# Patrol robot for outdoor substations

**Who and why**
- The buyer is an integrator that sells inspection systems to grid operators and adds its own route software and docks.
- Staff now walk high-voltage yards to read meters and look for hot joints. A wheeled robot with a pan-and-tilt camera head should do these rounds alone.

**Volume**
- 200 a year.

**Patrol**
- At least 1 m/s on gravel and paving; drives on and holds a 15° slope; turns on the spot.
- 6 hours on a charge.
- At least 80 mm of ground clearance.

**Seeing**
- Colour video at 1080p with 30x zoom, and thermal images at 640 x 480. Allow 1 kg for each camera.
- Looks all round without unwinding, and from 25° below level to straight up, at 25°/s or more.
- Finds its own position on a mapped route.

**Size and mass**
- Within 1,100 long, 650 wide and 1,150 mm high in every position of the head.
- At most 100 kg.

**Loads and environment**
- Rain, dust and sun: IP55. Electronics stay within 15 K of the outside air.
- Jolts of 3 g at kerbs and trench covers.
- Each lifting point takes 440 N upward.
- A person may lean on either end with 400 N.

**Safety**
- A stop control on the outside ends all driven motion.
- Touching an obstacle ahead or behind stops the robot; it can then back away.

**Must fit**
- The integrator's dock: 48 V system, two sprung contacts side by side at 48 mm centres, 286 mm above ground, on an arm that reaches forward 120 mm.

**Service**
- The battery comes out without removing the cameras or navigation equipment.

---

**What the yard asks of the wheels**

I size the drive at the full 100 kg. On 15° the slope pulls with 981 x sin 15° = 254 N. At a tyre radius of 164 mm that is 42 N m, or 21 N m a side. Turning on the spot decides more. With a friction of 0.6, axles 380 mm apart and wheels 440 mm apart, each side must push 981 x 0.6 x 190/440 = 254 N, again 42 N m, but now on each side.

Steering every wheel also lets the robot turn on the spot, but it adds four joints. Two driven wheels with castors can, but small castors dig into gravel. I choose four fixed wheels, 328 mm across, steered by skidding.

Four hub motors would need four drivers and four brakes, and a lifted wheel's torque would be lost. One gearmotor a side with a chain between its axles puts the whole torque on whichever wheel grips. A 400 W servo on a 40:1 gearbox gives 40 N m rated and 64 N m peak at 75 rpm, which is 1.29 m/s. At 100 kg the turn sits just above the rating but lasts seconds; at my working mass of 80 kg it asks 33 N m. The brake holds 0.6 x 40 = 24 N m a side against the slope's 21.

Each gearmotor is 214 mm long and lies across the tub. Two on one axle would need 428 mm where 242 mm is free, so one drives the left front wheel and the other the right rear. The motor rides on its axle by a keyed shaft. A steel arm reaches a pin about 100 mm away and takes the reaction, 64/0.1 = 640 N, through a soft bush, so nothing needs lining up.

The chain is 08B-1 on 18 teeth. If the far wheel took all 64 N m, it would pull 64/0.0366 = 1,750 N, a tenth of its breaking load. The axles are 25 mm S355 in two 6205 bearings. Their thinnest spot is under the sprocket's key, where 1.5 mm of metal covers the motor's bore. There I estimate 75 MPa of shear at peak torque, against about 205 at yield. Fatigue at the keyseat's notch, with the torque reversing, must still be calculated, and no larger motor shaft will fit.

**One tub, and few ways in for water**

A tube frame with panels has a seam at every panel. I prefer a welded tub of 4 mm aluminium 5052, 688 x 340 x 290 mm, that is both frame and enclosure. At 200 a year, laser cutting and folding suit it and most other sheet pieces, because a hole can move without a new tool. The axle bearings sit in turned housings with a lip seal and an O-ring, screwed in from inside.

The battery, 48 V and 25 Ah, stands low between the axles. Electronics sit above the motors on two shelves with rubber buffers against the jolts. The battery holds 1,200 Wh, so six hours allow 200 W. Computer, network, scanner, brakes, cameras, lamp, heaters and fans take about 93 W, which leaves 107 W for wheels, head motors and losses.

I allow 105 W of heat in the tub. A sealed tub in the sun has only its skin to shed it, so two filter fans blow through it and the air leaves by a filter in the floor, which also drains it. If the filters halve their flow to 38 m³/h, the air warms by 105/12.7 = 8 K.

The deck has two fixed ends and a lid between them. The camera head stands on one end and the scanner on the other, so the battery comes up and then out sideways between them, after four star knobs and two strap screws.

**A head that aims and stays put**

A dome is the obvious weatherproof cover, but glass and clear plastic stop thermal radiation. The thermal camera needs germanium, the colour camera glass and a wiper. So each has its own barrel, sawn from a 6063 extrusion, one at each end of a hollow tilt shaft. The camera leads pass through the shaft.

With 1 kg at each barrel's front, 113 mm from the axis, tilt must hold 2 x 9.81 x 0.113 = 2.2 N m. The barrels and lamp, about 7 kg, add another 2 N m if their centre lies 30 mm off the axis. Pan has to turn inertia and seal drag and, on a slope, some imbalance of the head. A small stepper gives 0.2 N m at 500 rpm. Through a 2:1 belt and a 50-tooth worm wheel at 40% efficiency, that makes 8 N m at 30°/s. Spur gears would waste less but need a brake on each axis. The worm's lead of 4.8° locks while friction stays above about 0.08, a thin margin on greased bronze. It must be tested under jolts with the current off; if the head creeps, the worms need brakes after all. Eccentric bushes set the mesh, because play shows at 30x zoom.

Pan turns on two 68 mm bearings round a fixed 40 mm spindle, with a slip ring inside for endless turning. The head weighs about 13 kg. At 3 g its side force is 383 N, acting 358 mm above the deck: 137 N m. I do not trust that to a sheet-metal pedestal full of sensor holes. Four 16 mm posts on a 128 mm circle carry it, about 1,070 N on each of an opposite pair. The sheet shell keeps weather out and carries its sensors; only its roof is clamped into the load path. Above the posts a sand-cast A356 neck holds the spindle.

**Finding the way, and touching things**

A laser scanner near the ground would see grass and kerbs. I put it on a folded mast at the far end from the head. The head's widest corner swings at 278 mm round the pan axis, and the nearest thing on the mast, the weather sensor's hood, is 293 mm away. The scanner sees 270°; its blind quarter faces the head end, where ultrasonic sensors in cover and pedestal must do the work.

Both ends carry a safety edge 23 mm deep, which gives a little less. From 0.2 m/s, braking at 2 m/s², the robot needs 10 mm plus its reaction. From full speed it needs 0.42 m. The edge therefore protects only if scanner or sensors have already slowed the robot.

Each bumper is 4 mm sheet with a flange on four M6 screws. A person's 400 N may press on the outer face of the rubber, 156 mm out on the longer one: 62 N m. Across the screw holes, 162 mm of metal remains, so the stress is 6 x 62,400/(162 x 4²) = 144 MPa against a yield of about 195. The four handles bolt through the thin cover to brackets on the tub's rim.

**Cables, building and repair**

Harness ducts pass the battery on both side walls. Seven mast leads share one gland. Two stop buttons in series, one at each end, cut the motor supply's contactor, the drivers' torque, both brakes and the head's motors.

The tub is welded and coated first. Axle cartridges, chains and gearmotors follow, then electronics and deck. The head is built on a bench and lowered on as a unit. Wheels, battery and lid come last. The price is paid later: for work on a chain or motor, the deck must come off with whatever stands on it.

**Against the brief**

- Length: met, 971 mm over the safety edges.
- Width: met, 525 mm over the edges and 556 mm over the turning head.
- Height: met, 1,016 mm at the worst tilt, when the lamp is highest.
- Ground clearance: met, 94 mm under the outlet filter's screws.
- Mass: 80 kg is a working estimate and could end near 90; to be weighed.
- Speed: met, 1.29 m/s.
- Slope: met, 40 N m of drive and 24 N m of brake a side against 21.
- Turning on the spot: met at a friction of 0.6, with 42 N m against a peak of 64 at 100 kg; motor heating on gravel to be tested. Dry paving can grip at 0.9 and ask 63 N m, too close to count as shown; the grip there is to be measured before the gearing is released.
- Six hours: to be tested on a real route.
- Images and camera mass: met by the chosen cameras, 0.48 and 0.35 kg.
- View: met for endless pan, for tilt from 30° down to 90° up, and for 30°/s. Looking all round is missed in part: toward the scanner end the mast hides each camera's level view over about 25° of pan, so the robot must turn. A question for the buyer: may the routes include that turn? A head raised over the mast would make the robot easier to tip. The wiper clears its window only to 10 mm past the middle; it needs a longer arm and blade.
- Route finding: to be tested, above all driving head first.
- IP55, 15 K and 3 g: to be tested; 8 K calculated without sun, for the tub's air only. Still to be calculated are the heat in the sealed head and, at 3 g, the 3 mm tower feet that pass the posts' load to the rim.
- Lifting points, 440 N: to be proof-loaded.
- Leaning, 400 N: to be proof-loaded. The bumper's flange reaches 144 MPa by calculation; its nuts and the wall behind it are not calculated, and must be before release.
- Stop control: met, with a button at each end in one circuit. With one at the scanner end alone, a person in front of the head would have to get round a moving robot to reach it.
- Contact stop: missed so far; it depends on slowing first, for which nothing safety-rated is fitted, and the sides have no edge. The head end needs a safety-rated outdoor scanner; while its field is broken, and always in backing and turning, a safety-rated monitor must hold every corner of the robot to 0.2 m/s. Still to be worked out are the field, the scanner's room above the bumper, beside the stop button, and how hard a turning side presses a leg; the scanner costs power and some false alarms on grass. Backing away is met: each edge blocks only its own direction of travel.
- Dock: met. The pads are 30 x 60 mm at the given centres, 83 mm behind the safety edge. The pair sits 28 mm to one side of the robot's middle, which the docking route must allow for.
- Battery removal: met with the cameras level; when they point straight up, a barrel can hang in the battery's way. So the controller levels them before shut-down. For a dead robot the tilt's worm has a 4 mm hexagon socket in its upper end. With the head's hatch off, a ball-ended key reaches it, and 12.5 turns bring the cameras from straight up to level.
- Volume: the chosen processes suit 200 a year.

The model that follows does not yet have the head end's scanner, the speed monitor or the longer wiper. All three hold up its release, and so does the buyer's answer, which may alter the head's height.

design.py (build123d, millimetres) builds the pieces and their assembly, and ends with product, the parts list, where each made piece names the folder of its shop programs. Its other words: bodies: what moves as one, the first standing still; joins: how the copies of a body hold; joints: a tree, each at 0 in the pose drawn; stops: copies that meet at the end of a range; couples: gears, screws, belts and cables; rolls: how it runs on the floor; cables: drawn only; order: each copy with the way it comes from, and how far; show: about six seconds of the product at work; along: threaded on before the wire is fixed; yearly: how many are made in a year; spec: the ratings, loads, sizes and flows of such a product; drives: what moves each axis; tools: tool points with their payload. Part 1 of 5:

FILE: design.py
"""Substation patrol robot: four skid-steered wheels, a pan-tilt head with two camera barrels, and a laser scanner on a mast."""
import math
from functools import cache

from build123d import *
from build123d.topology import topo_explore_connected_faces


# ---- Chassis. x runs from the head end to the mast end.
WHEELBASE, TYRE_D, TYRE_W, WHEEL_Y = 380, 328, 78, 220
AXLE_X, AXLE_Z = WHEELBASE / 2, TYRE_D / 2
BODY_X = 21  # the tub's middle lies toward the mast
TUB_L, TUB_W, TUB_CORNER, TUB_T, TUB_BEND = 688, 340, 56, 4, 5
TUB_BOTTOM, DECK_Z, RIM_T, RIM_W = 104, 394, 4, 25
FLOOR_Z, WALL_H, WALL_Y = TUB_BOTTOM + TUB_T, DECK_Z - RIM_T - TUB_BOTTOM - TUB_T, TUB_W / 2
RAIL_Y, RAIL_W, RAIL_T, RAIL_L = 80, 20, 10, 540  # floor rails
RAIL_Z = FLOOR_Z + RAIL_T
BUMPER_Z, BUMPER_T, BUMPER_R, BUMPER_HALF, BUMPER_ROOT = 188, 4, 560, 252, 100
HEAD_BUMPER_REACH, MAST_BUMPER_REACH, BUMPER_RAIL_H = 133, 104, 25
BUMPER_BOLTS, BUMPER_BOLT_Z, EDGE_LEAD, EDGE_LEAD_D, GLAND_DOWN, GLAND_HOLE, GROMMET_HOLE = (-84, -28, 28, 84), 144, -16, 6.5, 30, 12.2, 10
STOP_Z, HEAD_STOP_Y, BUTTON_Z, BUTTON_PITCH, SOCKET_Z, PANEL_HOLE = 294, 75, 346, 32, 308, 22.3
PORT_Y, PORT_Z, PORT_PITCH = 18, 271, 40
CHARGE_W, CHARGE_H, CHARGE_D, CHARGE_Y, CHARGE_Z, CONTACT_Y, CONTACT_PITCH, CONTACT_T = 120, 102, 40, 28, 286, 24, 40, 4
CHARGE_SCREWS = [(y, z) for y in (-47, 47) for z in (-38, 24)]
LUG_T, LUG_L = 0.8, 10  # ring lugs of the charging leads
CHARGE_LEADS = [(s * CONTACT_Y, CONTACT_PITCH / 2 - LUG_L) for s in (-1, 1)]
TERMINAL_BUSH, TERMINAL_BUSH_L, TERMINAL_FLANGE_T = 7, 3.1, 3
# two filter fans blow in at the mast end; the air, and any water, leave through a filter under the head end
FAN_Y, FAN_Z, FAN_W, FAN_L, FAN_FILTER, FAN_SCREWS = -68, (236, 324), 60, 25, (70, 86, 12), [(0, -37), (0, 37)]
OUTLET_X, OUTLET_HOLE, OUTLET_FILTER, OUTLET_SCREWS = -288, 76, (86, 104, 8), [(0, -46), (0, 46)]

# ---- Wheel drives. Lengths along an axle count from the robot's middle plane
AXLE_D, AXLE_END, AXLE_COLLAR, HUB_FACE, HUB_D, PILOT_D, WHEEL_BOLT_R = 25, 127.5, 30, 230, 108, 40, 45
HOUSING_D, HOUSING_IN, HOUSING_OUT, HOUSING_FLANGE, HOUSING_FLANGE_T, HOUSING_BOLT_R = 66, 159, 217, 98, 12, 43
AXLE_BEARINGS, AXLE_BEARING = (166, 194), (25, 52, 15)
HOUSING_O_RING, O_RING_GROOVE = 70, (2.7, 1.5)
CHAIN_PITCH, CHAIN_ROLLER, CHAIN_PIN, CHAIN_PLATE, CHAIN_WIDTHS = 12.7, 8.51, 4.45, 11.8, (7.75, 11.3, 14.5, 17)  # ISO 606, 08B-1
SPROCKET_TEETH, SPROCKET_IN, SPROCKET_L, SPROCKET_T, SPROCKET_HUB = 18, 134, 28, 7.2, 50
SPROCKET_R, SPROCKET_STEP = CHAIN_PITCH / 2 / math.sin(math.pi / SPROCKET_TEETH), 360 / SPROCKET_TEETH
AXLE_TURNS = [37.5 + k * (45 - WHEELBASE / CHAIN_PITCH) * SPROCKET_STEP for k in (0, 1)]  # the two axles of a side, as their chain holds them
NUT_PLATE_T, ARM_T, ARM_SCREWS = 6, 5, [(-24, 32), (24, 32)]
IDLER_D, IDLER_UP, IDLER_TRAVEL = 36, 38.5, (-20, 8)  # there it takes up the 2 of slack in a new chain of 78 pitches; its travel takes up 6 more
MOTOR_FACE, MOTOR_L, MOTOR_SHAFT, MOTOR_BORE, MOTOR_BOLT_R, MOTOR_SOCKETS = 121, 214, 14, 14.03, 26, (-120, -166, -193)
MOTOR_KEY_W, MOTOR_KEYWAY = 5, 2.3  # DIN 6885 for shafts of 14
MOTOR_BRACKET_T, WASHER_T, TORQUE_PIN, TORQUE_PIN_D, TORQUE_BUSH_D, TORQUE_BUSH_END = 5, 1.6, (100, -10), 12, 24, 6
KEY_W, KEY_H, KEY_SEAT, KEYWAY = 8, 7, 4, 3.3  # DIN 6885 for shafts of 25
AXLE_KEY_AT, AXLE_KEY_L, WHEEL_KEY_L, HUB_T, PILOT_L, AXLE_BORE_L, GLUE_GAP = 149, 20, 16, 9, 6, 34, 0.03
RIM_SEAT_D, RIM_FLANGE_D, RIM_HALF, RIM_FLANGE_T, HUB_SEAT_R, TYRE_GRIP = 226, 238, 22, 5, 58, 3
TRIM_D, TRIM_H, TRIM_SCREW_R, SPOKES, TREAD_BLOCKS = 246, 13, 40, 5, 44

# ---- Battery and electronics
BATTERY, BATTERY_X, TRAY_SCREW_X, STRAP_Y, PAD_T = (190, 200, 200), 12, 70, 116, 6
DUCT, DUCT_Z, DUCT_PITCH = (216, 25, 60), 352, 8  # on both side walls: the harness passes the battery in them
SHELF_POST_X, SHELF_POST_H, BUFFER_H, SHELF_T, SHELF_HALF = 65, 80, 15, 3, 130
SHELF_Z = RAIL_Z + SHELF_POST_H + BUFFER_H + SHELF_T
# each unit: length, width, height, and its places on a shelf
COMPUTER, COMPUTER_AT = (140, 130, 55), (-195, -55)
SWITCH, SWITCH_AT = (140, 44, 30), (-195, 48)
RADIO, RADIO_AT = (140, 44, 26), (-195, 102)
DRIVER, DRIVER_AT = (104, 72, 34), [(182, -92), (182, 92)]
CONVERTER, CONVERTER_AT = (84, 48, 30), (282, 58)
CONTACTOR, CONTACTOR_AT = (44, 42, 52), (282, -48)
CHASSIS_BOARD, CHASSIS_BOARD_AT, BOARD_T, BOARD_POST = (128, 104), (184, 0), 1.6, 10
HEAD_BOARD = (112, 54)
# the plugs of each board
CHASSIS_PLUGS = {
    **{name: (12 * k - 48, -45) for k, name in enumerate(["computer link", "head sonars", "head edge", "left brake", "left driver", "power button", "drive button", "release button", "coil"])},
    **{name: (12 * k - 48, 45) for k, name in enumerate(["switch", "pedestal sonars", "weather", "right brake", "right driver", "scanner", "beacon", "mast sonars", "mast edge"])},
    "computer": (-57, -24), "battery": (-57, 0), "head stop": (-57, 11), "head": (-57, 22), "stop": (57, -24), "supply": (57, 0), "fans": (57, 28)}
HEAD_PLUGS = {"slip ring": (30, -19), "pan reader": (2, -20), "tilt reader": (-16, -20), "zoom": (32, 19), "thermal": (10, 19), "pan motor": (-14, 20), "tilt motor": (-36, 20)}
PLUG_H = 7

# ---- Covers: an eight-sided frustum with facets at 45 degrees
COVER_L, COVER_W, COVER_CORNER, COVER_RISE, COVER_T, COVER_SEAM = 746, 416, 75, 86, 2, 125
COVER_Z, LID_RISE, LID_HALF = DECK_Z + COVER_RISE, 48, 122
TAN_HIP = math.tan(math.radians(22.5))
TOP_X, TOP_Y = COVER_L / 2 - COVER_RISE, COVER_W / 2 - COVER_RISE
TOP_CORNER = COVER_CORNER - COVER_RISE * (1 - TAN_HIP)
PLATE_T, PLATE_SCREWS = 6, [(x, y) for x in (146, 242) for y in (-104, 104)]
PLATE_Z = COVER_Z + PLATE_T
TOWER_IN, TOWER_OUT, TOWER_T, TOWER_FOOT = 130, 262, 3, 24
DECK_SCREW_Y, CLEAT_Y, CLEAT_Z, CABLE_X = 158, 86, 460, 206
TOWER_SCREWS = [(x, y) for x in (TOWER_IN + 16, TOWER_OUT + 13) for y in (-DECK_SCREW_Y, DECK_SCREW_Y)]
HANDLE_X, HANDLE_SPAN, HANDLE_Z, HANDLE_RISE = 203, 90, 411, 27
HANDLE_BRACKET_SCREWS = [(-22, 179), (22, 179)]
KNOB_X, KNOB_UP, LID_SCREW_X = 78, 28, 40
SONAR_DEEP, SONAR_UP = 28, 10.5
# foam of 6 under the lid's seams and all round under the skirts, squeezed by 1.7
FOAM_T, FOAM_SQUEEZE, LID_SEAL_W, RIM_INSET = 6, 1.7, 20, 4.5
LEDGE_INSET, LEDGE_SCREWS, LID_RIB, LID_RIB_L, LID_RIB_X = COVER_T - FOAM_SQUEEZE + FOAM_T, [(y, 27) for y in (-150, 0, 150)], 15, 300, 96
CLEAT_SCREWS, CABLE_HOLE, BUNG_T, MAST_GLAND, RELEASE_AT = [(-6, 0), (6, 0)], 50, 3, 32, (458, 210)
# foam gaskets of 2 lie in grooves of 1.4 under the bright plates and the hatch, which are screwed down metal to metal
FOAM_GASKET_T, GASKET_GROOVE, DECK_GROOVE_INSET, DECK_GROOVE_W = 2, 1.4, 6, 6
SONAR_Z, SONAR_PITCH, ARCH_W, ARCH_H = 429, 74, 38, 22

# ---- Pedestal and neck
PAN_X = -185
PEDESTAL_L, PEDESTAL_W, PEDESTAL_H, PEDESTAL_T, PEDESTAL_SEAM = 172, 160, 157, 2, 0.15
WING_Y, WING_LOW, WING_HIGH, WING_SWEEP, EYE_Y, EYE_Z = 155, 60, 117, 14, (66, 125), 88
POST_R, POST_D, TOP_PLATE_T = 64, 16, 4
PEDESTAL_LEADS = {"head": (0, 0, 12), "sonars": (-14, 10, 3)}  # where leads pass the deck
NECK_Z = PLATE_Z + PEDESTAL_H + TOP_PLATE_T
NECK_W, NECK_H, NECK_FOOT, NECK_SCREW_Z = 104, 61, 10, (36, 51)
NECK_TOP = NECK_Z + NECK_H

PAN, TILT, TILT_Z = -29, 18, 844
CASE_HALF, CASE_FRONT, CASE_BACK, CASE_R, CASE_BACK_R, CASE_WALL, CASE_FLOOR = 88, -72, 122, 89, 50, 4, 8
CASE_LOW, CASE_HIGH, SIDE_T = 722 - TILT_Z, 82, 6
CASE_PORTS = [(-62, -110), (112, -110), (100, 60), (-32, 71), (-79, 0)]
HATCH_Y, HATCH_T, HATCH_SCREWS = 20, 3, [(x, y) for x in (-72, -24, 24, 72) for y in (-41, 41)]
TILT_RANGE, TILT_STOP_R, TILT_STOP_D = (-33, 93), 42, 8.5  # three screw heads end the tilt, 3 degrees past where the controller does
# pan bearings and spindle, heights over the neck
SPINDLE_D, SPINDLE_STUB, SPINDLE_TOP, SHAFT_BORE = 40, 34, 98, 14
PAN_BEARINGS, PAN_BEARING, PAN_HUB_D, PAN_NOSE_D = (14, 39), (40, 68, 15), 98, 74
PAN_FLOOR, PAN_HUB_TOP, PAN_DECK_T, PAN_SCREW_R, PAN_DECK_SCREW_R = 22, 54, 4, 42.5, 41
RING_POST_Y, RING_POST_H = -53, 45
# tilt shaft, lengths from its middle
TILT_SHAFT_HALF, TILT_BEARING_AT, TILT_BEARING, TILT_SCREW_R = 115, 67.2, (25, 47, 12), 30
# worm set, the same on both axes
MODULE, WHEEL_TEETH, WORM_D, WHEEL_FACE, WHEEL_L, WHEEL_HUB_D, BACKLASH = 1.5, 50, 18, 12, 20, 40, 0.02
MAGNET_R, MAGNET_AT, MAGNET_T = 24, 14.6, 5  # the middle of the coded track, and the ring's shoulder on the wheel
ECCENTRIC_D, ECCENTRIC_T, ECCENTRIC_THROW = 8, 2.5, 0.8  # a bush on each screw of a carrier sets the mesh
LEAD_ANGLE = math.degrees(math.asin(MODULE / WORM_D))
LEAD = math.pi * MODULE / math.cos(math.radians(LEAD_ANGLE))
WHEEL_R = LEAD * WHEEL_TEETH / (2 * math.pi)
CENTRES = WHEEL_R + WORM_D / 2
WORM_HALF, WORM_BEARINGS, WORM_BEARING, WORM_END, WORM_EYE = 15, (-31, 27), (8, 22, 7), 55, 17.5
WORM_KEY, WORM_KEY_DEEP = 4, 5  # a hexagon socket, by which the tilt is turned by hand from the hatch
CARRIER_HALF, CARRIER_FOOT, CARRIER_TOP, CARRIER_BACK, CARRIER_FRONT, CARRIER_GAP = 34, 22, 15, -22, 14, 23
CARRIER_SCREWS, STEPPER_PLATE_SCREWS, READER_SCREWS = [(-14, -28), (-14, 28)], [(-16.5, 8), (7, -16)], [(-17, -7), (-17, 7)]
STEPPER_X, STEPPER_W, STEPPER_HOLES, STEPPER_PLATE_T, GT2_AT = -48.6, 42.3, 31, 3, 38
PAN_WHEEL_AT = PAN_HUB_TOP + PAN_DECK_T + CARRIER_FOOT - WHEEL_FACE / 2
TILT_WHEEL_AT = CASE_HALF - SIDE_T - CARRIER_FOOT + WHEEL_FACE / 2

# ---- Camera barrels: z along the line of sight, y up from the window's middle
BARREL_X, BARREL_UP, BARREL_R, BARREL_LOW, BARREL_FLAT, BARREL_SIDE, BARREL_WALL = 163, 10, 68, 71, 39, 32, 4
BARREL_FRONT, BARREL_BACK, VISOR_ANGLE, CAP_L, FRONT_T, REBATE, REBATE_R = 113, -121, 12.5, 44, 6, 2.5, 5.5
BARREL_PORTS = [(53, 22), (-53, 22), (47, -44), (-47, -44)]
BARREL_PAD, SLED_Y, SLED_HALF, SLED_T, SLED_SCREW_Z = 63, -43, 41, 2, -112
GASKET_T, GASKET_GAP, CAP_GASKET_T, CAP_GAP = 1, 0.8, 2, 1.6
SEAT_Z = BARREL_FRONT - FRONT_T - GASKET_GAP
HUB_BOSS, HUB_BLOCK, HUB_BOSS_L, HUB_SCREWS = 38, (64, 38, 16), 10, [(x, y) for x in (-25, 25) for y in (-8, 8)]
WINDOW_D, GERMANIUM_D, WINDOW_T = 82, 50, 3
CAMERA_SCREWS = [(x, z) for x in (-20, 20) for z in (-10, 50)]
WIPER_AT, WIPER_PARK, WIPER_L, WIPER_SWEEP, WIPER_SCREW_R, WIPER_PRESS = (-50, -17), 66, 69, 80, 8.5, 0.4
LAMP_Y, LAMP_D, LAMP_BORE, LAMP_FRONT, LAMP_BEZEL_L, LAMP_BODY_L, LAMP_FOOT_T = 102.5, 62, 48, 96, 22, 96, 3
LAMP_FLOOR, LAMP_CAP_L, LAMP_BACK = 4, 8, LAMP_FRONT - LAMP_BEZEL_L - LAMP_BODY_L
LAMP_SCREWS, LAMP_FOOT_SCREWS, LAMP_LEAD_Z = (-5, 55), (-38, 102), -56

# ---- Mast, from the middle of its foot
MAST_X, MAST_H, MAST_T, MAST_HALF, MAST_IN, MAST_OUT = 228, 420, 2, 76, -54, 55
MAST_IN_CORNER, MAST_OUT_CORNER, MAST_STEP, MAST_NOTCH = 20, 13, 226, 8
MAST_FOOT_SCREWS, MAST_SIDE_SCREWS, MAST_TIE_SCREWS = [(-20, 28), (28, 28)], [(-20, 207), (-20, 386)], [(28, 150)]
MAST_BOLTS, MAST_PLAY, BOND_LINE = [(x, y) for x in (-18, 26) for y in (-57, 57)], 0.25, 0.15
MAST_LEADS = {"scanner": (-14, -8, 5), "network": (-14, 8, 5), "left aerial": (4, -15, 3), "right aerial": (4, 15, 3), "weather": (-19, 0, 3), "microphone": (-6, 0, 3), "beacon": (15, 0, 3)}
GLAND_LEADS = {name: (x / 2, y / 2, d) for name, (x, y, d) in MAST_LEADS.items()}
SCANNER_FACE, SCANNER_Z, SCANNER_L, SCANNER_W, SCANNER_H, LEVEL_T = 14, 229, 126, 108, 170, 4
SCANNER_SCREWS, LEVEL_SCREWS = [(y, z) for y in (-36, 36) for z in (45, 115)], [(y, z) for y in (-62, 62) for z in (25, 140)]
AERIAL_X, AERIAL_Z, AERIAL_BOX, AERIAL_OUT, AERIAL_L = 4, 101, (56, 70, 36), 19, 222
AERIAL_SCREWS = [(x, y) for x in (-16, 16) for y in (-22, 22)]
WEATHER_Z, WEATHER_OUT, WEATHER_D, WEATHER_LEAD, WEATHER_SCREWS = 216, 31, 52, 18.5, [(y, z) for y in (-38, 38) for z in (-140, -20)]
BEACON_Z, MICROPHONE_Z = 155, 348
BUSH_D = 6.5  # rubber bushes where leads pass through metal

# ---- Mouldings
WALL, THIN_WALL, DRAFT = 3, 2.5, 1
CORNER = 0.5  # the radius of inside corners, as a share of the wall
LEAN = math.tan(math.radians(DRAFT))

# ---- Sheets that are too large to tumble
EDGE_BREAK = 0.3  # on their cut edges

# ---- Metric screws: pitch, clearance hole, hexagon key
PITCH = {2.5: 0.45, 3: 0.5, 4: 0.7, 5: 0.8, 6: 1, 8: 1.25}
CLEAR = {2.5: 2.9, 3: 3.4, 4: 4.5, 5: 5.5, 6: 6.6, 8: 9}
HEX_KEY = {2.5: 2, 3: 2.5, 4: 3, 5: 4, 6: 5, 8: 6}
CLINCH_HOLE = {3: 4.2, 4: 5.4, 5: 6.4, 6: 8.7}
WIDE_HOLE = 6.5  # for M5 between folded or welded pieces
CUT, UP, DOWN = Mode.SUBTRACT, (Align.CENTER, Align.CENTER, Align.MIN), (Align.CENTER, Align.CENTER, Align.MAX)
X, Y, Z = Vector(1, 0, 0), Vector(0, 1, 0), Vector(0, 0, 1)
ROOT2 = math.sqrt(2)


# ======== Features. Each one works on the piece that is being built.
def face_at(origin, normal, x=None):
    return Plane(origin, x_dir=x, z_dir=normal)


def level(z, way=1):
    return Plane((0, 0, z), x_dir=X, z_dir=Z * way)


def ring_of(r, count, start=0):
    return [(r * math.cos(a), r * math.sin(a)) for a in (math.radians(start + 360 * k / count) for k in range(count))]


def corners(x, y):
    return [(-x, -y), (x, -y), (x, y), (-x, y)]


def both_sides(half):
    """An outline from its right half."""
    return [*half, *[(-p[0], *p[1:]) for p in reversed(half)]]


def outline(points):
    """A flat face through (x, y) corners; a third number rounds that corner."""
    spots, arcs = [Vector(*p[:2]) for p in points], []
    for k, p in enumerate(spots):
        r = points[k][2] if len(points[k]) > 2 else 0
        a, b = (spots[k - 1] - p).normalized(), (spots[(k + 1) % len(spots)] - p).normalized()
        half = math.acos(max(-1, min(1, a.dot(b)))) / 2
        arcs.append((p + a * r / math.tan(half), p + (a + b).normalized() * (r / math.sin(half) - r), p + b * r / math.tan(half)) if r else (p,))
    edges = []
    for arc, following in zip(arcs, arcs[1:] + arcs[:1]):
        if len(arc) == 3:
            edges.append(Edge.make_three_point_arc(*arc))
        if (following[0] - arc[-1]).length > 1e-6:
            edges.append(Edge.make_line(arc[-1], following[0]))
    return Face(Wire(edges))


def oblong(w, h, r=0, x=0, y=0):
    return [(x + a, y + b, r) for a, b in corners(w / 2, h / 2)]


def octagon(length, width, corner):
    x, y = length / 2, width / 2
    return both_sides([(x - corner, -y), (x, corner - y), (x, y - corner), (x - corner, y)])


def slab(plane, shape, thickness, mode=Mode.ADD):
    extrude(plane * (outline(shape) if isinstance(shape, list) else shape), amount=thickness, dir=plane.z_dir, mode=mode)


def turned(profile, plane=Plane.XY, mode=Mode.ADD):
    """Revolves a profile of (radius, height) about the plane's normal."""
    revolve(Plane(plane.origin, x_dir=plane.x_dir, z_dir=-plane.y_dir) * outline(profile), Axis(plane.origin, plane.z_dir), mode=mode)


def studs(plane, points, d, height, mode=Mode.ADD):
    with Locations(*[plane.location * Pos(*p) for p in points]):
        Cylinder(d / 2, height, align=UP, mode=mode)


def holes(plane, points, d, depth):
    with Locations(*[plane.location * Pos(*p) for p in points]):
        Cylinder(d / 2, depth, align=DOWN, mode=CUT)


def tapped(plane, points, m, depth):
    """Blind threads, with the tap drill three pitches deeper."""
    holes(plane, points, m, depth)
    holes(plane, points, round(m - PITCH[m], 2), depth + 3 * PITCH[m])


def sunk(plane, points, m, depth):
    """Clearance holes, countersunk for ISO 10642."""
    holes(plane, points, CLEAR[m], depth)
    with Locations(*[plane.location * Pos(*p) for p in points]):
        Cone(m / 2, 1.12 * m, 0.62 * m, align=DOWN, mode=CUT)


def ruled(sections, mode=Mode.ADD):
    """A loft with straight sides through (plane, outline) pairs."""
    loft([plane * (outline(shape) if isinstance(shape, list) else shape) for plane, shape in sections], ruled=True, mode=mode)


def wells(points, d, height, floor, inset):
    """Pockets for screw heads in a moulding of that height. Grown by a wall's thickness they are the bosses inside it, which are rounded into its top."""
    r, low, top = d / 2 + inset, floor - inset, height - inset
    mouth, root = r + LEAN * (top - low), CORNER * inset
    for x, y in points:
        turned([(0, low), (r, low), (mouth, top, root), (mouth + root + 1, top), (mouth + root + 1, top + 1), (0, top + 1)], Plane((x, y, 0)), CUT)


def round_levels(radius, *heights):
    """Rounds the level edges at these heights."""
    fillet([e for e in edges() if any(all(abs(v.Z - z) < 0.01 for v in e.vertices()) for z in heights)], radius)


def hollow(body, wall):
    """A moulding: its body less the same body inset by the wall."""
    add(body(0))
    add(body(wall), mode=CUT)


def key_seat(plane, length):
    """A closed keyseat in a shaft, below a plane that touches its crown."""
    slab(plane.offset(-KEY_SEAT), oblong(length, KEY_W, KEY_W / 2), KEY_SEAT + 1, CUT)


def keyway(z0, z1):
    slab(level(z0), oblong(AXLE_D / 2 + KEYWAY, KEY_W, x=(AXLE_D / 2 + KEYWAY) / 2), z1 - z0, CUT)


def clip_groove(d, root, z0, width):
    turned([(root / 2, z0), (d / 2, z0), (d / 2, z0 + width), (root / 2, z0 + width)], mode=CUT)


def setback(angle, t, r=None):
    return ((r or t) + t) * math.tan(math.radians(angle) / 2)


def fold(plane, a, b, angle, t, r=None):
    """Bends sheet, which lies above the plane and left of the edge a to b, up (or down, if the angle is negative). Gives the plane of the flange: x along the bend from its middle, y away from it."""
    a, b, r = plane.from_local_coords(a), plane.from_local_coords(b), r or t
    along, up = (a - b).normalized(), plane.z_dir
    axis = Axis(a + up * (t + r if angle > 0 else -r), along if angle > 0 else -along)
    revolve(Face(Wire.make_polygon([a, b, b + up * t, a + up * t])), axis, abs(angle))
    middle = Vertex((a + b) / 2).rotate(axis, abs(angle))
    return Plane(Vector(middle), x_dir=along, z_dir=up.rotate(Axis((0, 0, 0), along), angle))


def on(plane, points):
    """Points in space as they lie on a plane."""
    return [tuple(plane.to_local_coords(Vector(p)))[:2] for p in points]


def pierce(plane, points, d, t):
    """Holes through a sheet that lies above the plane."""
    studs(plane, points, d, t, CUT)


def break_edges(among, size, shortest):
    """Chamfers the square ones among the edges of a sheet. Holes and the short edges of the bend reliefs stay."""
    def square(edge):
        a, *_, b = (Face(f).normal_at(edge @ 0.5) for f in topo_explore_connected_faces(edge))
        return abs(a.dot(b)) < 0.1

    if size:
        chamfer([e for e in among if e.length > shortest and not e.is_closed and square(e)], size)


# ======== Tub
SHELF_POSTS = [x + dx for x in (-AXLE_X, AXLE_X) for dx in (-SHELF_POST_X, SHELF_POST_X)]
HOUSING_BOLTS = ring_of(HOUSING_BOLT_R, 4, 45)


def make_tub_pan(broken=EDGE_BREAK):
    """Floor and both side walls, in one sheet with two folds."""
    x, y = TUB_L / 2 - TUB_CORNER - 2, WALL_Y - TUB_T - TUB_BEND
    with BuildPart() as pan:
        slab(Plane.XY, octagon(TUB_L, 2 * y, TUB_CORNER - TUB_T - TUB_BEND), TUB_T)
        for s in (1, -1):
            wall = fold(Plane.XY, (s * x, s * y), (-s * x, s * y), 90, TUB_T, TUB_BEND)
            slab(wall, oblong(2 * x, WALL_H - TUB_BEND, y=(WALL_H - TUB_BEND) / 2), TUB_T)
            axles = on(wall, [(a - BODY_X, 0, AXLE_Z - TUB_BOTTOM) for a in (-AXLE_X, AXLE_X)])
            pierce(wall, axles, HOUSING_D + 0.2, TUB_T)
            pierce(wall, [(a + u, b + v) for a, b in axles for u, v in HOUSING_BOLTS], CLEAR[6], TUB_T)
        pierce(Plane.XY, [(OUTLET_X, 0)], OUTLET_HOLE, TUB_T)
        pierce(Plane.XY, [(OUTLET_X + u, v) for u, v in OUTLET_SCREWS], 4, TUB_T)
        break_edges(pan.edges(), broken, 5 * TUB_T)
    return pan.part


def corner_wall(s):
    """The outside of a cut corner, in the end wall's own frame."""
    return face_at((-TUB_CORNER / 2, s * (WALL_Y - TUB_CORNER / 2), -FLOOR_Z), (1, s, 0), (-s, 1, 0))


END_FACE = face_at((0, 0, -FLOOR_Z), X, Y)


def end_wall():
    """An end wall with both cut corners: x outward from its outside, z up from the floor."""
    back, wall = setback(45, TUB_T, TUB_BEND), face_at((0, 0, WALL_H / 2), -X, -Y)
    half, wing = WALL_Y - TUB_CORNER - back, TUB_CORNER * ROOT2 - back - TUB_T * TAN_HIP
    slab(wall, oblong(2 * half, WALL_H), TUB_T)
    for s in (1, -1):
        slab(fold(wall, (s * half, -s * WALL_H / 2), (s * half, s * WALL_H / 2), 45, TUB_T, TUB_BEND), oblong(WALL_H, wing, y=wing / 2), TUB_T)
    holes(END_FACE, [(y, BUMPER_BOLT_Z) for y in BUMPER_BOLTS], CLINCH_HOLE[6], TUB_T)
    holes(END_FACE, [(0, BUMPER_Z - GLAND_DOWN)], GLAND_HOLE, TUB_T)  # lead of the safety edge


def make_head_end_wall(broken=EDGE_BREAK):
    with BuildPart() as wall:
        end_wall()
        holes(END_FACE, [(-PORT_Y, PORT_Z)], 24, TUB_T)
        holes(END_FACE, [(-HEAD_STOP_Y, STOP_Z)], PANEL_HOLE, TUB_T)
        holes(END_FACE, [(-PORT_Y, PORT_Z + s * PORT_PITCH / 2) for s in (1, -1)], 3, TUB_T)
        break_edges(wall.edges(), broken, 5 * TUB_T)
    return wall.part


def make_mast_end_wall(broken=EDGE_BREAK):
    with BuildPart() as wall:
        end_wall()
        holes(END_FACE, [(CHARGE_Y + y, CHARGE_Z + z) for y, z in CHARGE_SCREWS], 4, TUB_T)
        holes(END_FACE, [(CHARGE_Y + y, CHARGE_Z + z) for y, z in CHARGE_LEADS], GROMMET_HOLE, TUB_T)  # charging leads
        for z in FAN_Z:
            slab(END_FACE.offset(-TUB_T), oblong(FAN_W + 1, FAN_W + 1, 4, FAN_Y, z), TUB_T, CUT)
            holes(END_FACE, [(FAN_Y + u, z + v) for u, v in FAN_SCREWS], 4, TUB_T)
        holes(corner_wall(-1), [(0, STOP_Z)], PANEL_HOLE, TUB_T)
        holes(corner_wall(-1), [(s * BUTTON_PITCH / 2, BUTTON_Z) for s in (1, -1)], 16.2, TUB_T)
        holes(corner_wall(1), [(0, SOCKET_Z)], PANEL_HOLE, TUB_T)
        break_edges(wall.edges(), broken, 5 * TUB_T)
    return wall.part


def skirt_outline(inset):
    return octagon(COVER_L - 2 * inset, COVER_W - 2 * inset, COVER_CORNER - inset * (1 - TAN_HIP))


DECK_SCREWS = [(s * x, s * y) for s in (-1, 1) for x, y in TOWER_SCREWS] + corners(LID_SCREW_X, DECK_SCREW_Y)


def make_tub_rim(broken=EDGE_BREAK):
    """Reaches out under the covers' skirts, and closes them from below"""
    with BuildPart() as rim:
        slab(Plane.XY, [(*p, 3) for p in skirt_outline(RIM_INSET)], RIM_T)
        slab(Plane.XY, [(*p, 10) for p in octagon(TUB_L - 2 * RIM_W, TUB_W - 2 * RIM_W, TUB_CORNER - 15)], RIM_T, CUT)
        pierce(Plane.XY, DECK_SCREWS, CLINCH_HOLE[5], RIM_T)
        pierce(Plane.XY, [p for x, y in HANDLE_BRACKET_SCREWS for p in corners(HANDLE_X + x, y)], WIDE_HOLE, RIM_T)
        break_edges(rim.edges(), broken, 5 * RIM_T)
    return rim.part


def make_floor_rail():
    with BuildPart() as rail:
        Box(RAIL_L, RAIL_W, RAIL_T, align=UP)
        pierce(Plane.XY, [(x, 0) for x in SHELF_POSTS], 4, RAIL_T)
        pierce(Plane.XY, [(BATTERY_X + s * TRAY_SCREW_X, 0) for s in (1, -1)], 4, RAIL_T)
    return rail.part


# ======== Bumpers and charging contacts
BUMPER_ANGLE = math.degrees(math.asin(BUMPER_HALF / BUMPER_R))


def bumper(reach, broken):
    """x outward from the end wall, z = 0 on top."""
    t, top = BUMPER_T, level(0, -1)
    tip = reach - BUMPER_R * (1 - math.cos(math.radians(BUMPER_ANGLE)))
    root, heel = Vector(2 * t, BUMPER_ROOT + 6), Vector(tip - 3, BUMPER_HALF - 4)
    with BuildSketch() as plan:
        with BuildLine():
            Polyline((tip, BUMPER_HALF), heel, root, (root.X, -root.Y), (heel.X, -heel.Y), (tip, -BUMPER_HALF))
            ThreePointArc((tip, -BUMPER_HALF), (reach, 0), (tip, BUMPER_HALF))
        make_face()
    slab(top, plan.sketch, t)
    flange = fold(top, (2 * t, BUMPER_ROOT - 6), (2 * t, 6 - BUMPER_ROOT), 90, t)
    slab(flange, both_sides([(BUMPER_ROOT - 6, 0), (BUMPER_ROOT - 6, 52, 6)]), t)
    pierce(flange, on(flange, [(0, y, BUMPER_BOLT_Z - BUMPER_Z) for y in BUMPER_BOLTS]), CLEAR[6], t)
    pierce(flange, on(flange, [(0, 0, -GLAND_DOWN)]), GLAND_HOLE + 8, t)
    a, b = root + (heel - root).normalized() * 6, heel - (heel - root).normalized() * 8
    slab(fold(top, b, a, 90, t), both_sides([((b - a).length / 2, 0), ((b - a).length / 2, 18, 4)]), t)
    split(bisect_by=Plane.XZ)
    mirror(about=Plane.XZ)
    break_edges(edges(), broken, 5 * t)


def make_head_bumper(broken=EDGE_BREAK):
    with BuildPart() as plate:
        bumper(HEAD_BUMPER_REACH, broken)
    return plate.part


def make_mast_bumper(broken=EDGE_BREAK):
    with BuildPart() as plate:
        bumper(MAST_BUMPER_REACH, broken)
    return plate.part


def bumper_arc(profile):
    revolve(Plane.XZ.rotated((0, 0, -BUMPER_ANGLE)) * outline(profile), Axis.Z, 2 * BUMPER_ANGLE)


def make_bumper_rail():
    with BuildPart() as rail:
        bumper_arc(oblong(BUMPER_T, BUMPER_RAIL_H, x=BUMPER_R - BUMPER_T / 2, y=-BUMPER_T - BUMPER_RAIL_H / 2))
        holes(face_at((BUMPER_R, 0, EDGE_LEAD), X), [(0, 0)], EDGE_LEAD_D, 2 * BUMPER_T)
    return rail.part


def make_safety_edge():
    r, low = BUMPER_R, -BUMPER_T - BUMPER_RAIL_H
    with BuildPart() as edge:
        bumper_arc([(r, low - 2), (r + 23, low - 2, 13), (r + 23, -1, 13), (r, -1)])
    return edge.part


def charge_box_body(inset):
    """x across, y up, z outward from the wall; the top edge slopes."""
    def section(z, drop):
        d = inset + LEAN * z
        return level(z), oblong(CHARGE_W - 2 * d, CHARGE_H - 2 * d - drop, 6 - d, y=-drop / 2)
    shoulder, top = CHARGE_D - 14 - inset / 3, CHARGE_D - inset
    with BuildPart() as body:
        ruled([section(0, 0), section(shoulder, 0), section(top, 11 - inset / 2)])
        if inset == WALL:
            round_levels(CORNER * WALL, shoulder, top)
        wells(CHARGE_SCREWS, 8, CHARGE_D, WALL, inset)
    return body.part


def make_charge_box():
    with BuildPart() as box:
        hollow(charge_box_body, WALL)
        pierce(Plane.XY, CHARGE_SCREWS, CLEAR[4], WALL)
        for up, d in ((-1, CLEAR[4]), (1, TERMINAL_BUSH + 0.2)):
            holes(level(CHARGE_D), [(s * CONTACT_Y, up * CONTACT_PITCH / 2) for s in (-1, 1)], d, WALL)
    return box.part


def make_charge_contact():
    with BuildPart() as contact:
        slab(Plane.XY, oblong(30, 60, 5), CONTACT_T)
        sunk(level(CONTACT_T), [(0, s * CONTACT_PITCH / 2) for s in (1, -1)], 4, CONTACT_T)
    return contact.part


def make_terminal_bush():
    """A little longer than the box's wall, so that the terminal screw clamps contact, bush and lug, and no plastic"""
    r, bore, top = TERMINAL_BUSH / 2, CLEAR[4] / 2, TERMINAL_BUSH_L + TERMINAL_FLANGE_T
    with BuildPart() as bush:
        turned([(bore, 0), (r - 0.3, 0), (r, 0.3), (r, TERMINAL_BUSH_L), (r + 2, TERMINAL_BUSH_L), (r + 2, top), (bore, top)])
    return bush.part


# ======== Wheel drives. z runs outward along the axle
def make_nut_plate():
    """Backs both axle housings of a side, keeps their distance and carries the tensioner and the torque pin."""
    with BuildPart() as plate:
        slab(Plane.XY, oblong(WHEELBASE + 88, 88, 12), NUT_PLATE_T)
        pierce(Plane.XY, [(-AXLE_X, 0), (AXLE_X, 0)], HOUSING_D + 0.5, NUT_PLATE_T)
        for x, length in ((-124, 28), (-54, 32), (88, 100)):
            slab(Plane.XY, oblong(length, 56, 12, x), NUT_PLATE_T, CUT)
        pierce(Plane.XY, [(x + u, v) for x in (-AXLE_X, AXLE_X) for u, v in HOUSING_BOLTS], CLEAR[6], NUT_PLATE_T)
        pierce(Plane.XY, [(TORQUE_PIN[0] - AXLE_X, TORQUE_PIN[1])], TORQUE_PIN_D + 0.2, NUT_PLATE_T)
        pierce(Plane.XY, ARM_SCREWS, 5, NUT_PLATE_T)
    return plate.part


NUT_PLATE_AT = WALL_Y - TUB_T - NUT_PLATE_T
TORQUE_BUSH_AT = (MOTOR_FACE - TORQUE_BUSH_END, MOTOR_FACE + MOTOR_BRACKET_T + TORQUE_BUSH_END)


def make_torque_pin():
    """Welded into the nut plate; it takes the gearmotor's torque through a soft bush."""
    r, (end, shoulder), root = TORQUE_PIN_D / 2, TORQUE_BUSH_AT, NUT_PLATE_AT + NUT_PLATE_T - 1
    with BuildPart() as pin:
        turned([(0, end), (r - 0.8, end), (r, end + 0.8), (r, shoulder), (9.5, shoulder), (10, shoulder + 0.5), (10, NUT_PLATE_AT), (r, NUT_PLATE_AT), (r, root - 0.5), (r - 0.5, root), (0, root)])
        tapped(level(end, -1), [(0, 0)], 6, 12)
    return pin.part


def make_axle_housing():
    r, seat, shoulder, flange = HOUSING_D / 2, AXLE_BEARING[1] / 2, AXLE_BEARINGS[1] + AXLE_BEARING[2], HOUSING_FLANGE / 2
    top = WALL_Y + HOUSING_FLANGE_T
    with BuildPart() as housing:
        turned([(seat + 0.8, HOUSING_IN), (r - 0.8, HOUSING_IN), (r, HOUSING_IN + 0.8), (r, WALL_Y), (flange, WALL_Y), (flange, top - 0.5), (flange - 0.5, top), (r, top),
                (r, HOUSING_OUT - 1), (r - 1, HOUSING_OUT), (24, HOUSING_OUT), (23.5, HOUSING_OUT - 0.5), (23.5, shoulder), (seat, shoulder), (seat, HOUSING_IN + 0.8)])
        clip_groove(55, 52, AXLE_BEARINGS[0] - 2.15, 2.15)  # DIN 472, 52
        turned(oblong(*O_RING_GROOVE, x=HOUSING_O_RING / 2 + 1, y=WALL_Y + O_RING_GROOVE[1] / 2), mode=CUT)  # O-ring of cord 2
        pierce(level(WALL_Y), HOUSING_BOLTS, 6, HOUSING_FLANGE_T)
    return housing.part


def spacer(d, wall, length):
    r = d / 2 - 0.05
    turned([(r - wall, 0), (r - 0.4, 0), (r, 0.4), (r, length - 0.4), (r - 0.4, length), (r - wall, length)])


def sleeve(bore, wall, length):
    """Lies between inner rings, so that they are pressed on and held without a load on the balls."""
    spacer(bore + 0.2 + 2 * wall, wall, length)


AXLE_SPACER_L = AXLE_BEARINGS[1] - AXLE_BEARINGS[0] - AXLE_BEARING[2]


def make_axle_spacer():
    with BuildPart() as ring:
        spacer(AXLE_BEARING[1], 3.5, AXLE_SPACER_L)
    return ring.part


def make_axle_sleeve():
    with BuildPart() as ring:
        sleeve(AXLE_D, 3, AXLE_SPACER_L)
    return ring.part


def make_sprocket_collar():
    with BuildPart() as ring:
        sleeve(AXLE_D, 3, AXLE_BEARINGS[0] - SPROCKET_IN - SPROCKET_L)
    return ring.part


MOTOR_KEYWAY_TO, MOTOR_KEYWAY_L = MOTOR_SHAFT / 2 + MOTOR_KEYWAY, AXLE_BORE_L - 5


def make_axle():
    """All four are alike; the gearmotor's shaft and key slide into the bore of two. The bearings slide freely as far as their seats."""
    r, collar, shoulder, back, end = AXLE_D / 2, AXLE_COLLAR / 2, AXLE_BEARINGS[1] + AXLE_BEARING[2], HUB_FACE - HUB_T, HUB_FACE + PILOT_L - 3
    bore, slip, floor = MOTOR_BORE / 2, r - 0.015, AXLE_END + AXLE_BORE_L
    with BuildPart() as axle:
        turned([(0, AXLE_END), (r - 0.5, AXLE_END), (slip, AXLE_END + 0.5), (slip, AXLE_BEARINGS[0] - 1), (r, AXLE_BEARINGS[0] - 0.5), (r, shoulder), (collar - 0.5, shoulder), (collar, shoulder + 1), (collar, back),
                (r, back), (r, end - 0.5), (r - 0.5, end), (0, end)])
        turned([(0, AXLE_END), (bore + 0.5, AXLE_END), (bore, AXLE_END + 0.5), (bore, floor), (0, floor)], mode=CUT)
        clip_groove(AXLE_D, 23.9, SPROCKET_IN - 1.3, 1.3)  # DIN 471, 25
        key_seat(face_at((r, 0, AXLE_KEY_AT), X, Z), AXLE_KEY_L)
        slab(level(AXLE_END), oblong(MOTOR_KEYWAY_TO, MOTOR_KEY_W, x=-MOTOR_KEYWAY_TO / 2), MOTOR_KEYWAY_L, CUT)
    return axle.part


def make_axle_flange():
    """Welded on the axle from both sides; it carries and centres the wheel."""
    bore, r, pilot, back, top = AXLE_D / 2 + 0.02, HUB_D / 2, PILOT_D / 2 - 0.02, HUB_FACE - HUB_T, HUB_FACE + PILOT_L
    with BuildPart() as flange:
        turned([(bore + 0.5, back), (r - 0.5, back), (r, back + 0.5), (r, HUB_FACE - 0.5), (r - 0.5, HUB_FACE), (pilot, HUB_FACE), (pilot, top - 1), (pilot - 1, top), (bore + 3, top), (bore, top - 3), (bore, back + 0.5)])
        holes(level(HUB_FACE), ring_of(WHEEL_BOLT_R, SPOKES), 8, HUB_T)
    return flange.part


def make_motor_bracket():
    """A torque arm: the gearmotor rides on its axle, and only this arm keeps it from turning. z = 0 is the gearbox's face."""
    t, (x, y) = MOTOR_BRACKET_T, TORQUE_PIN
    with BuildPart() as bracket:
        slab(Plane.XY, [(-32, -32, 16), (30, -32, 40), (x + 20, y - 20, 18), (x + 20, y + 16, 18), (30, 32, 40), (-32, 32, 16)], t)
        holes(level(t), [(0, 0)], 40.2, t)
        holes(level(t), [TORQUE_PIN], TORQUE_BUSH_D, t)
        sunk(level(t), ring_of(MOTOR_BOLT_R, 4, 45), 5, t)
    return bracket.part


def make_tensioner_arm():
    (down, up), (reach, height) = IDLER_TRAVEL, ARM_SCREWS[1]
    with BuildPart() as arm:
        slab(Plane.XY, oblong(2 * reach + 20, up - down + 20, 6, y=height - (up + down) / 2), ARM_T)
        for x, y in ARM_SCREWS:
            slab(Plane.XY, oblong(CLEAR[5], CLEAR[5] + up - down, CLEAR[5] / 2, x, y - (up + down) / 2), ARM_T, CUT)
        sunk(level(ARM_T), [(0, IDLER_UP)], 5, ARM_T)
    return arm.part


def rim_body(stock=0):
    """The wheel's dish; with stock, as it is cast."""
    h, seat, flange, ft = RIM_HALF, RIM_SEAT_D / 2, RIM_FLANGE_D / 2, RIM_FLANGE_T
    hub = HUB_FACE - WHEEL_Y
    inside = [(HUB_SEAT_R, hub - stock), (HUB_SEAT_R + 5, h - 7, 4), (106, h - 7, 5), (107.2, -h)]
    if stock:
        turned([(0, hub - stock), (HUB_SEAT_R - stock, hub - stock), *inside[1:-1], (107.2 + stock / 31, -h - stock), (flange + stock, -h - stock), (flange + stock + 1, h + stock), (0, h + stock)])
    else:
        turned([(PILOT_D / 2, hub + 0.8), (PILOT_D / 2 + 0.8, hub), *inside, (flange - 1, -h), (flange, 1 - h), (flange, ft - h), (seat, ft - h), (seat, h - ft), (flange, h - ft), (flange, h - 1), (flange - 1, h), (PILOT_D / 2, h)])
    with Locations(*[(x, y, h + stock) for x, y in ring_of(82, SPOKES, 180 / SPOKES)]):
        Cone(17.6, 17 - 0.05 * stock, 12 + stock, align=DOWN, mode=CUT)


def make_wheel_rim():
    with BuildPart() as rim:
        rim_body()
        holes(level(RIM_HALF), ring_of(WHEEL_BOLT_R, SPOKES), CLEAR[8], 12)
        holes(level(RIM_HALF), ring_of(TRIM_SCREW_R, SPOKES, 180 / SPOKES), 4, 12)
    return rim.part


def trim_window(z, grow):
    """A large window between two pairs of spokes, at a height of the trim."""
    f = z / TRIM_H
    near, near_w, far, far_w = 57 - 6 * f - grow, 4 + 3 * f + 0.7 * grow, 103 + 11 * f + grow, 27 + 11 * f + 1.3 * grow
    x = math.sqrt(far ** 2 - far_w ** 2)
    window = Face(Wire([*Wire.make_polygon([(x, far_w, z), (near, near_w, z), (near, -near_w, z), (x, -far_w, z)], close=False).edges(), Edge.make_three_point_arc((x, -far_w, z), (far, 0, z), (x, far_w, z))]))
    return window.fillet_2d(CORNER * THIN_WALL + grow / 2, window.vertices())


def trim_openings(grow):
    """What is sunk into the trim's face, grown by a wall's thickness for its back."""
    def channel(r0, r1, w, z0, z1):
        return loft([level(z) * outline(oblong(r1 - r0 + 2 * g, w + 2 * g, 2 + g, (r0 + r1) / 2)) for z, g in ((z0, grow), (z1, grow + 0.12 * (z1 - z0)))], mode=Mode.PRIVATE)
    with BuildPart() as recess:
        add(channel(44, 112, 22, TRIM_H - 4 - grow, TRIM_H + 1))
        if not grow:
            round_levels(CORNER * THIN_WALL, TRIM_H - 4)
        add(channel(60, 87, 18.5, 0, TRIM_H - 3))
        if grow == THIN_WALL:  # the root of the rib round the slot
            fillet(recess.faces().filter_by(Plane.XY).sort_by(Axis.Z)[1].inner_wires()[0].edges(), 0.8)
    with BuildPart() as cuts:
        with PolarLocations(0, SPOKES):
            add(recess.part)
        with PolarLocations(0, SPOKES, 180 / SPOKES):
            add(loft([trim_window(0, grow), trim_window(TRIM_H + 1, grow)], mode=Mode.PRIVATE))
        with PolarLocations(WHEEL_BOLT_R, SPOKES):
            Cone(9 + grow, 10 + grow, TRIM_H + 1, align=UP)
        with Locations(*[(x, y, 0 if grow else 3) for x, y in ring_of(TRIM_SCREW_R, SPOKES, 180 / SPOKES)]):
            Cone(3.8 + grow, 4.1 + grow, TRIM_H, align=UP)
    return cuts.part


def trim_body(inset):
    r, h = TRIM_D / 2 - inset, TRIM_H - inset
    badge = [(0, h)] if inset else [(31, h), (30.5, h - 0.8, 0.8), (29.5, h - 0.8, 0.8), (28, h + 0.8), (0, h + 0.8)]
    with BuildPart() as body:
        turned([(0, 0), (r, 0), (r - 0.5, h, 5.5 - inset), *badge])
        add(trim_openings(inset), mode=CUT)
        if inset == THIN_WALL:
            fillet([e for opening in body.faces().filter_by(Plane.XY).sort_by(Axis.Z)[-1].inner_wires() for e in opening.edges()], CORNER * THIN_WALL)
    return body.part


def make_wheel_trim():
    with BuildPart() as trim:
        hollow(trim_body, THIN_WALL)
        pierce(Plane.XY, ring_of(TRIM_SCREW_R, SPOKES, 180 / SPOKES), CLEAR[4], 3)
    return trim.part


# ======== Battery and shelves
def make_battery_tray():
    t, x = SHELF_T, BATTERY[0] / 2 + 0.5
    with BuildPart() as tray:
        slab(Plane.XY, both_sides([(22, -STRAP_Y - 11, 5), (22, -100), (x, -100), (x, 100), (22, 100), (22, STRAP_Y + 11, 5)]), t)
        for s in (1, -1):
            slab(fold(Plane.XY, (s * x, -s * 100), (s * x, s * 100), 90, t), both_sides([(100, 0), (100, 20, 5)]), t)
        sunk(level(t), corners(TRAY_SCREW_X, RAIL_Y), 4, t)
        pierce(Plane.XY, [(0, -STRAP_Y), (0, STRAP_Y)], CLINCH_HOLE[5], t)
    return tray.part


STRAP_H, STRAP_SPAN, STRAP_W, STRAP_FOOT = BATTERY[2] + 0.7 * PAD_T, BATTERY[1] + 1, 40, 20


def make_battery_strap():
    t, top = COVER_T, level(STRAP_H + COVER_T, -1)
    x, y, leg = STRAP_W / 2, STRAP_SPAN / 2 - t, STRAP_H - 3 * t
    with BuildPart() as strap:
        slab(top, oblong(STRAP_W, 2 * y), t)
        for s in (1, -1):
            side = fold(top, (s * x, s * y), (-s * x, s * y), 90, t)
            slab(side, oblong(STRAP_W, leg, y=leg / 2), t)
            slab(fold(side, (x, leg), (-x, leg), -90, t), oblong(STRAP_W, STRAP_FOOT, y=STRAP_FOOT / 2), t)
        pierce(Plane.XY, [(0, -STRAP_Y), (0, STRAP_Y)], CLEAR[5], t)
    return strap.part


def make_battery_pad():
    with BuildPart() as pad:
        slab(Plane.XY, oblong(STRAP_W, 170, 4), PAD_T)
    return pad.part

def ears(size, at=(0, 0), turn=False):
    """Where the two screws of an electronic unit stand."""
    d = size[0] / 2 + 6
    return [(at[0], at[1] + s * d) if turn else (at[0] + s * d, at[1]) for s in (-1, 1)]


def board_holes(size, at=(0, 0)):
    return [(at[0] + x, at[1] + y) for x, y in corners(size[0] / 2 - 5, size[1] / 2 - 5)]


COMPUTER_SCREWS = ears(COMPUTER, COMPUTER_AT) + ears(SWITCH, SWITCH_AT) + ears(RADIO, RADIO_AT)
POWER_SCREWS = ears(DRIVER, DRIVER_AT[0]) + ears(DRIVER, DRIVER_AT[1]) + ears(CONVERTER, CONVERTER_AT, True) + ears(CONTACTOR, CONTACTOR_AT, True)


def shelf(x0, x1, screws):
    slab(Plane.XY, oblong(x1 - x0, 2 * SHELF_HALF, 16, (x0 + x1) / 2), SHELF_T)
    sunk(level(SHELF_T), [(x, y) for x in SHELF_POSTS if x0 < x < x1 for y in (-RAIL_Y, RAIL_Y)], 4, SHELF_T)
    pierce(Plane.XY, screws, CLINCH_HOLE[4], SHELF_T)


def make_computer_shelf():
    with BuildPart() as plate:
        shelf(-282, -110, COMPUTER_SCREWS)
    return plate.part


def make_power_shelf():
    with BuildPart() as plate:
        shelf(114, 312, POWER_SCREWS)
        pierce(Plane.XY, board_holes(CHASSIS_BOARD, CHASSIS_BOARD_AT), CLINCH_HOLE[3], SHELF_T)
    return plate.part


def board(size):
    slab(Plane.XY, oblong(*size), BOARD_T)
    pierce(Plane.XY, board_holes(size), 3.2, BOARD_T)


def make_chassis_board():
    with BuildPart() as pcb:
        board(CHASSIS_BOARD)
    return pcb.part


def make_head_board():
    with BuildPart() as pcb:
        board(HEAD_BOARD)
    return pcb.part


# ======== Deck. x outward from the tub's middle, z as in the robot
TOWER_FACE = face_at((TOWER_IN, 0, DECK_Z), -X, -Y)
TOWER_HALF, TOWER_SHOULDER = 119, 7.5


def tower_edge(inset):
    """A tower's sloping edge at some depth under the cover's outside, from its shoulder to the tub's side; y up from the deck."""
    reach, high = COVER_W / 2 - inset * ROOT2, COVER_RISE - COVER_T - TOWER_SHOULDER
    return [(TOWER_HALF, high), (reach - high, high), (WALL_Y, reach - WALL_Y)]


TOWER_FACE_SCREWS = [(y + d, CLEAT_Z - DECK_Z) for y in (-CLEAT_Y, CLEAT_Y) for d, _ in CLEAT_SCREWS] + LEDGE_SCREWS


def make_tower():
    """Carries a bright plate and closes the gap over the lid. All four feet point to the tub's end, clear of the lid's ledge."""
    t, top = TOWER_T, level(COVER_Z - COVER_T, -1)
    leg, half = COVER_RISE - COVER_T - 4 * t, TOWER_HALF
    with BuildPart() as tower:
        slab(top, oblong(TOWER_OUT - TOWER_IN - 4 * t, 2 * half, x=(TOWER_IN + TOWER_OUT) / 2), t)
        for x, s, arch in ((TOWER_IN + 2 * t, -1, 60), (TOWER_OUT - 2 * t, 1, 16)):
            side = fold(top, (x, -s * half), (x, s * half), 90, t)
            slab(side, both_sides([(half, 0), *[(y, leg + 2 * t - z) for y, z in tower_edge(LEDGE_INSET)], (WALL_Y, leg), (140, leg), (140, leg - 10), (104, arch, 6)]), t)
            for y in (-155, 155):
                slab(fold(side, (y + 15, leg), (y - 15, leg), -90 * s, t), both_sides([(15, 0), (15, TOWER_FOOT - t, 3)]), t)
        pierce(level(DECK_Z), TOWER_SCREWS, WIDE_HOLE, t)
        holes(level(COVER_Z - COVER_T), PLATE_SCREWS, CLINCH_HOLE[5], t)
        holes(level(COVER_Z - COVER_T), [(CABLE_X, 0)], 70, t)
        holes(TOWER_FACE, TOWER_FACE_SCREWS, CLINCH_HOLE[4], t)
    return tower.part


def make_tower_seal():
    """Carries the lid's seal on up the tower's edge under the cover, and fills the corner"""
    seat, out, top = tower_edge(LEDGE_INSET), FOAM_T / ROOT2, COVER_RISE - COVER_T + FOAM_SQUEEZE
    y, z = (v + out for v in seat[-1])
    with BuildPart() as seal:
        slab(Plane.XY, [*seat, (y, z), (y + z - top, top), (TOWER_HALF, top)], FOAM_T)
    return seal.part


def make_cleat():
    """Bears the inner edge of the cover and its plate."""
    with BuildPart() as cleat:
        slab(Plane.XY, oblong(26, 2 * (COVER_Z - COVER_T - CLEAT_Z) - 4, 2, y=2), 2)
        pierce(Plane.XY, CLEAT_SCREWS, CLEAR[4], 2)
    return cleat.part


def facet(heading, z, across=0):
    """A level place on the outside of the cover, at that height: x outward, z up."""
    reach = {0: COVER_L / 2, 90: COVER_W / 2, 45: (COVER_L / 2 + COVER_W / 2 - COVER_CORNER) / ROOT2}[abs(heading)]
    middle = (COVER_W - COVER_L) / 2 / ROOT2 * (heading / 45 if abs(heading) == 45 else 0)
    return Rot(0, 0, heading) * Pos(reach - (z - DECK_Z), middle + across, z)


def on_facet(place):
    """The same place, with z square to the facet, x level and y up the slope."""
    return place * face_at((0, 0, 0), (1, 0, 1), Y).location


SONARS = [facet(0, SONAR_Z, k * SONAR_PITCH) for k in (-1, 0, 1)] + [facet(s * 45, SONAR_Z) for s in (-1, 1)]
HANDLES = [on_facet(facet(s * 90, HANDLE_Z, -s * HANDLE_X)) for s in (-1, 1)]
RELEASE_FACET = on_facet(facet(-90, *RELEASE_AT))


def arch(w, h):
    with BuildSketch() as shape:
        Ellipse(w / 2, h)
        Rectangle(2 * w, 2 * h, align=(Align.CENTER, Align.MAX), mode=CUT)
    return shape.sketch


def deck_outline(inset=0):
    x, y, c = TOP_X - inset, TOP_Y - inset, TOP_CORNER - inset * (1 - TAN_HIP)
    return [(COVER_SEAM, -y), (x - c, -y), (x, c - y), (x, y - c), (x - c, y), (COVER_SEAM, y)]
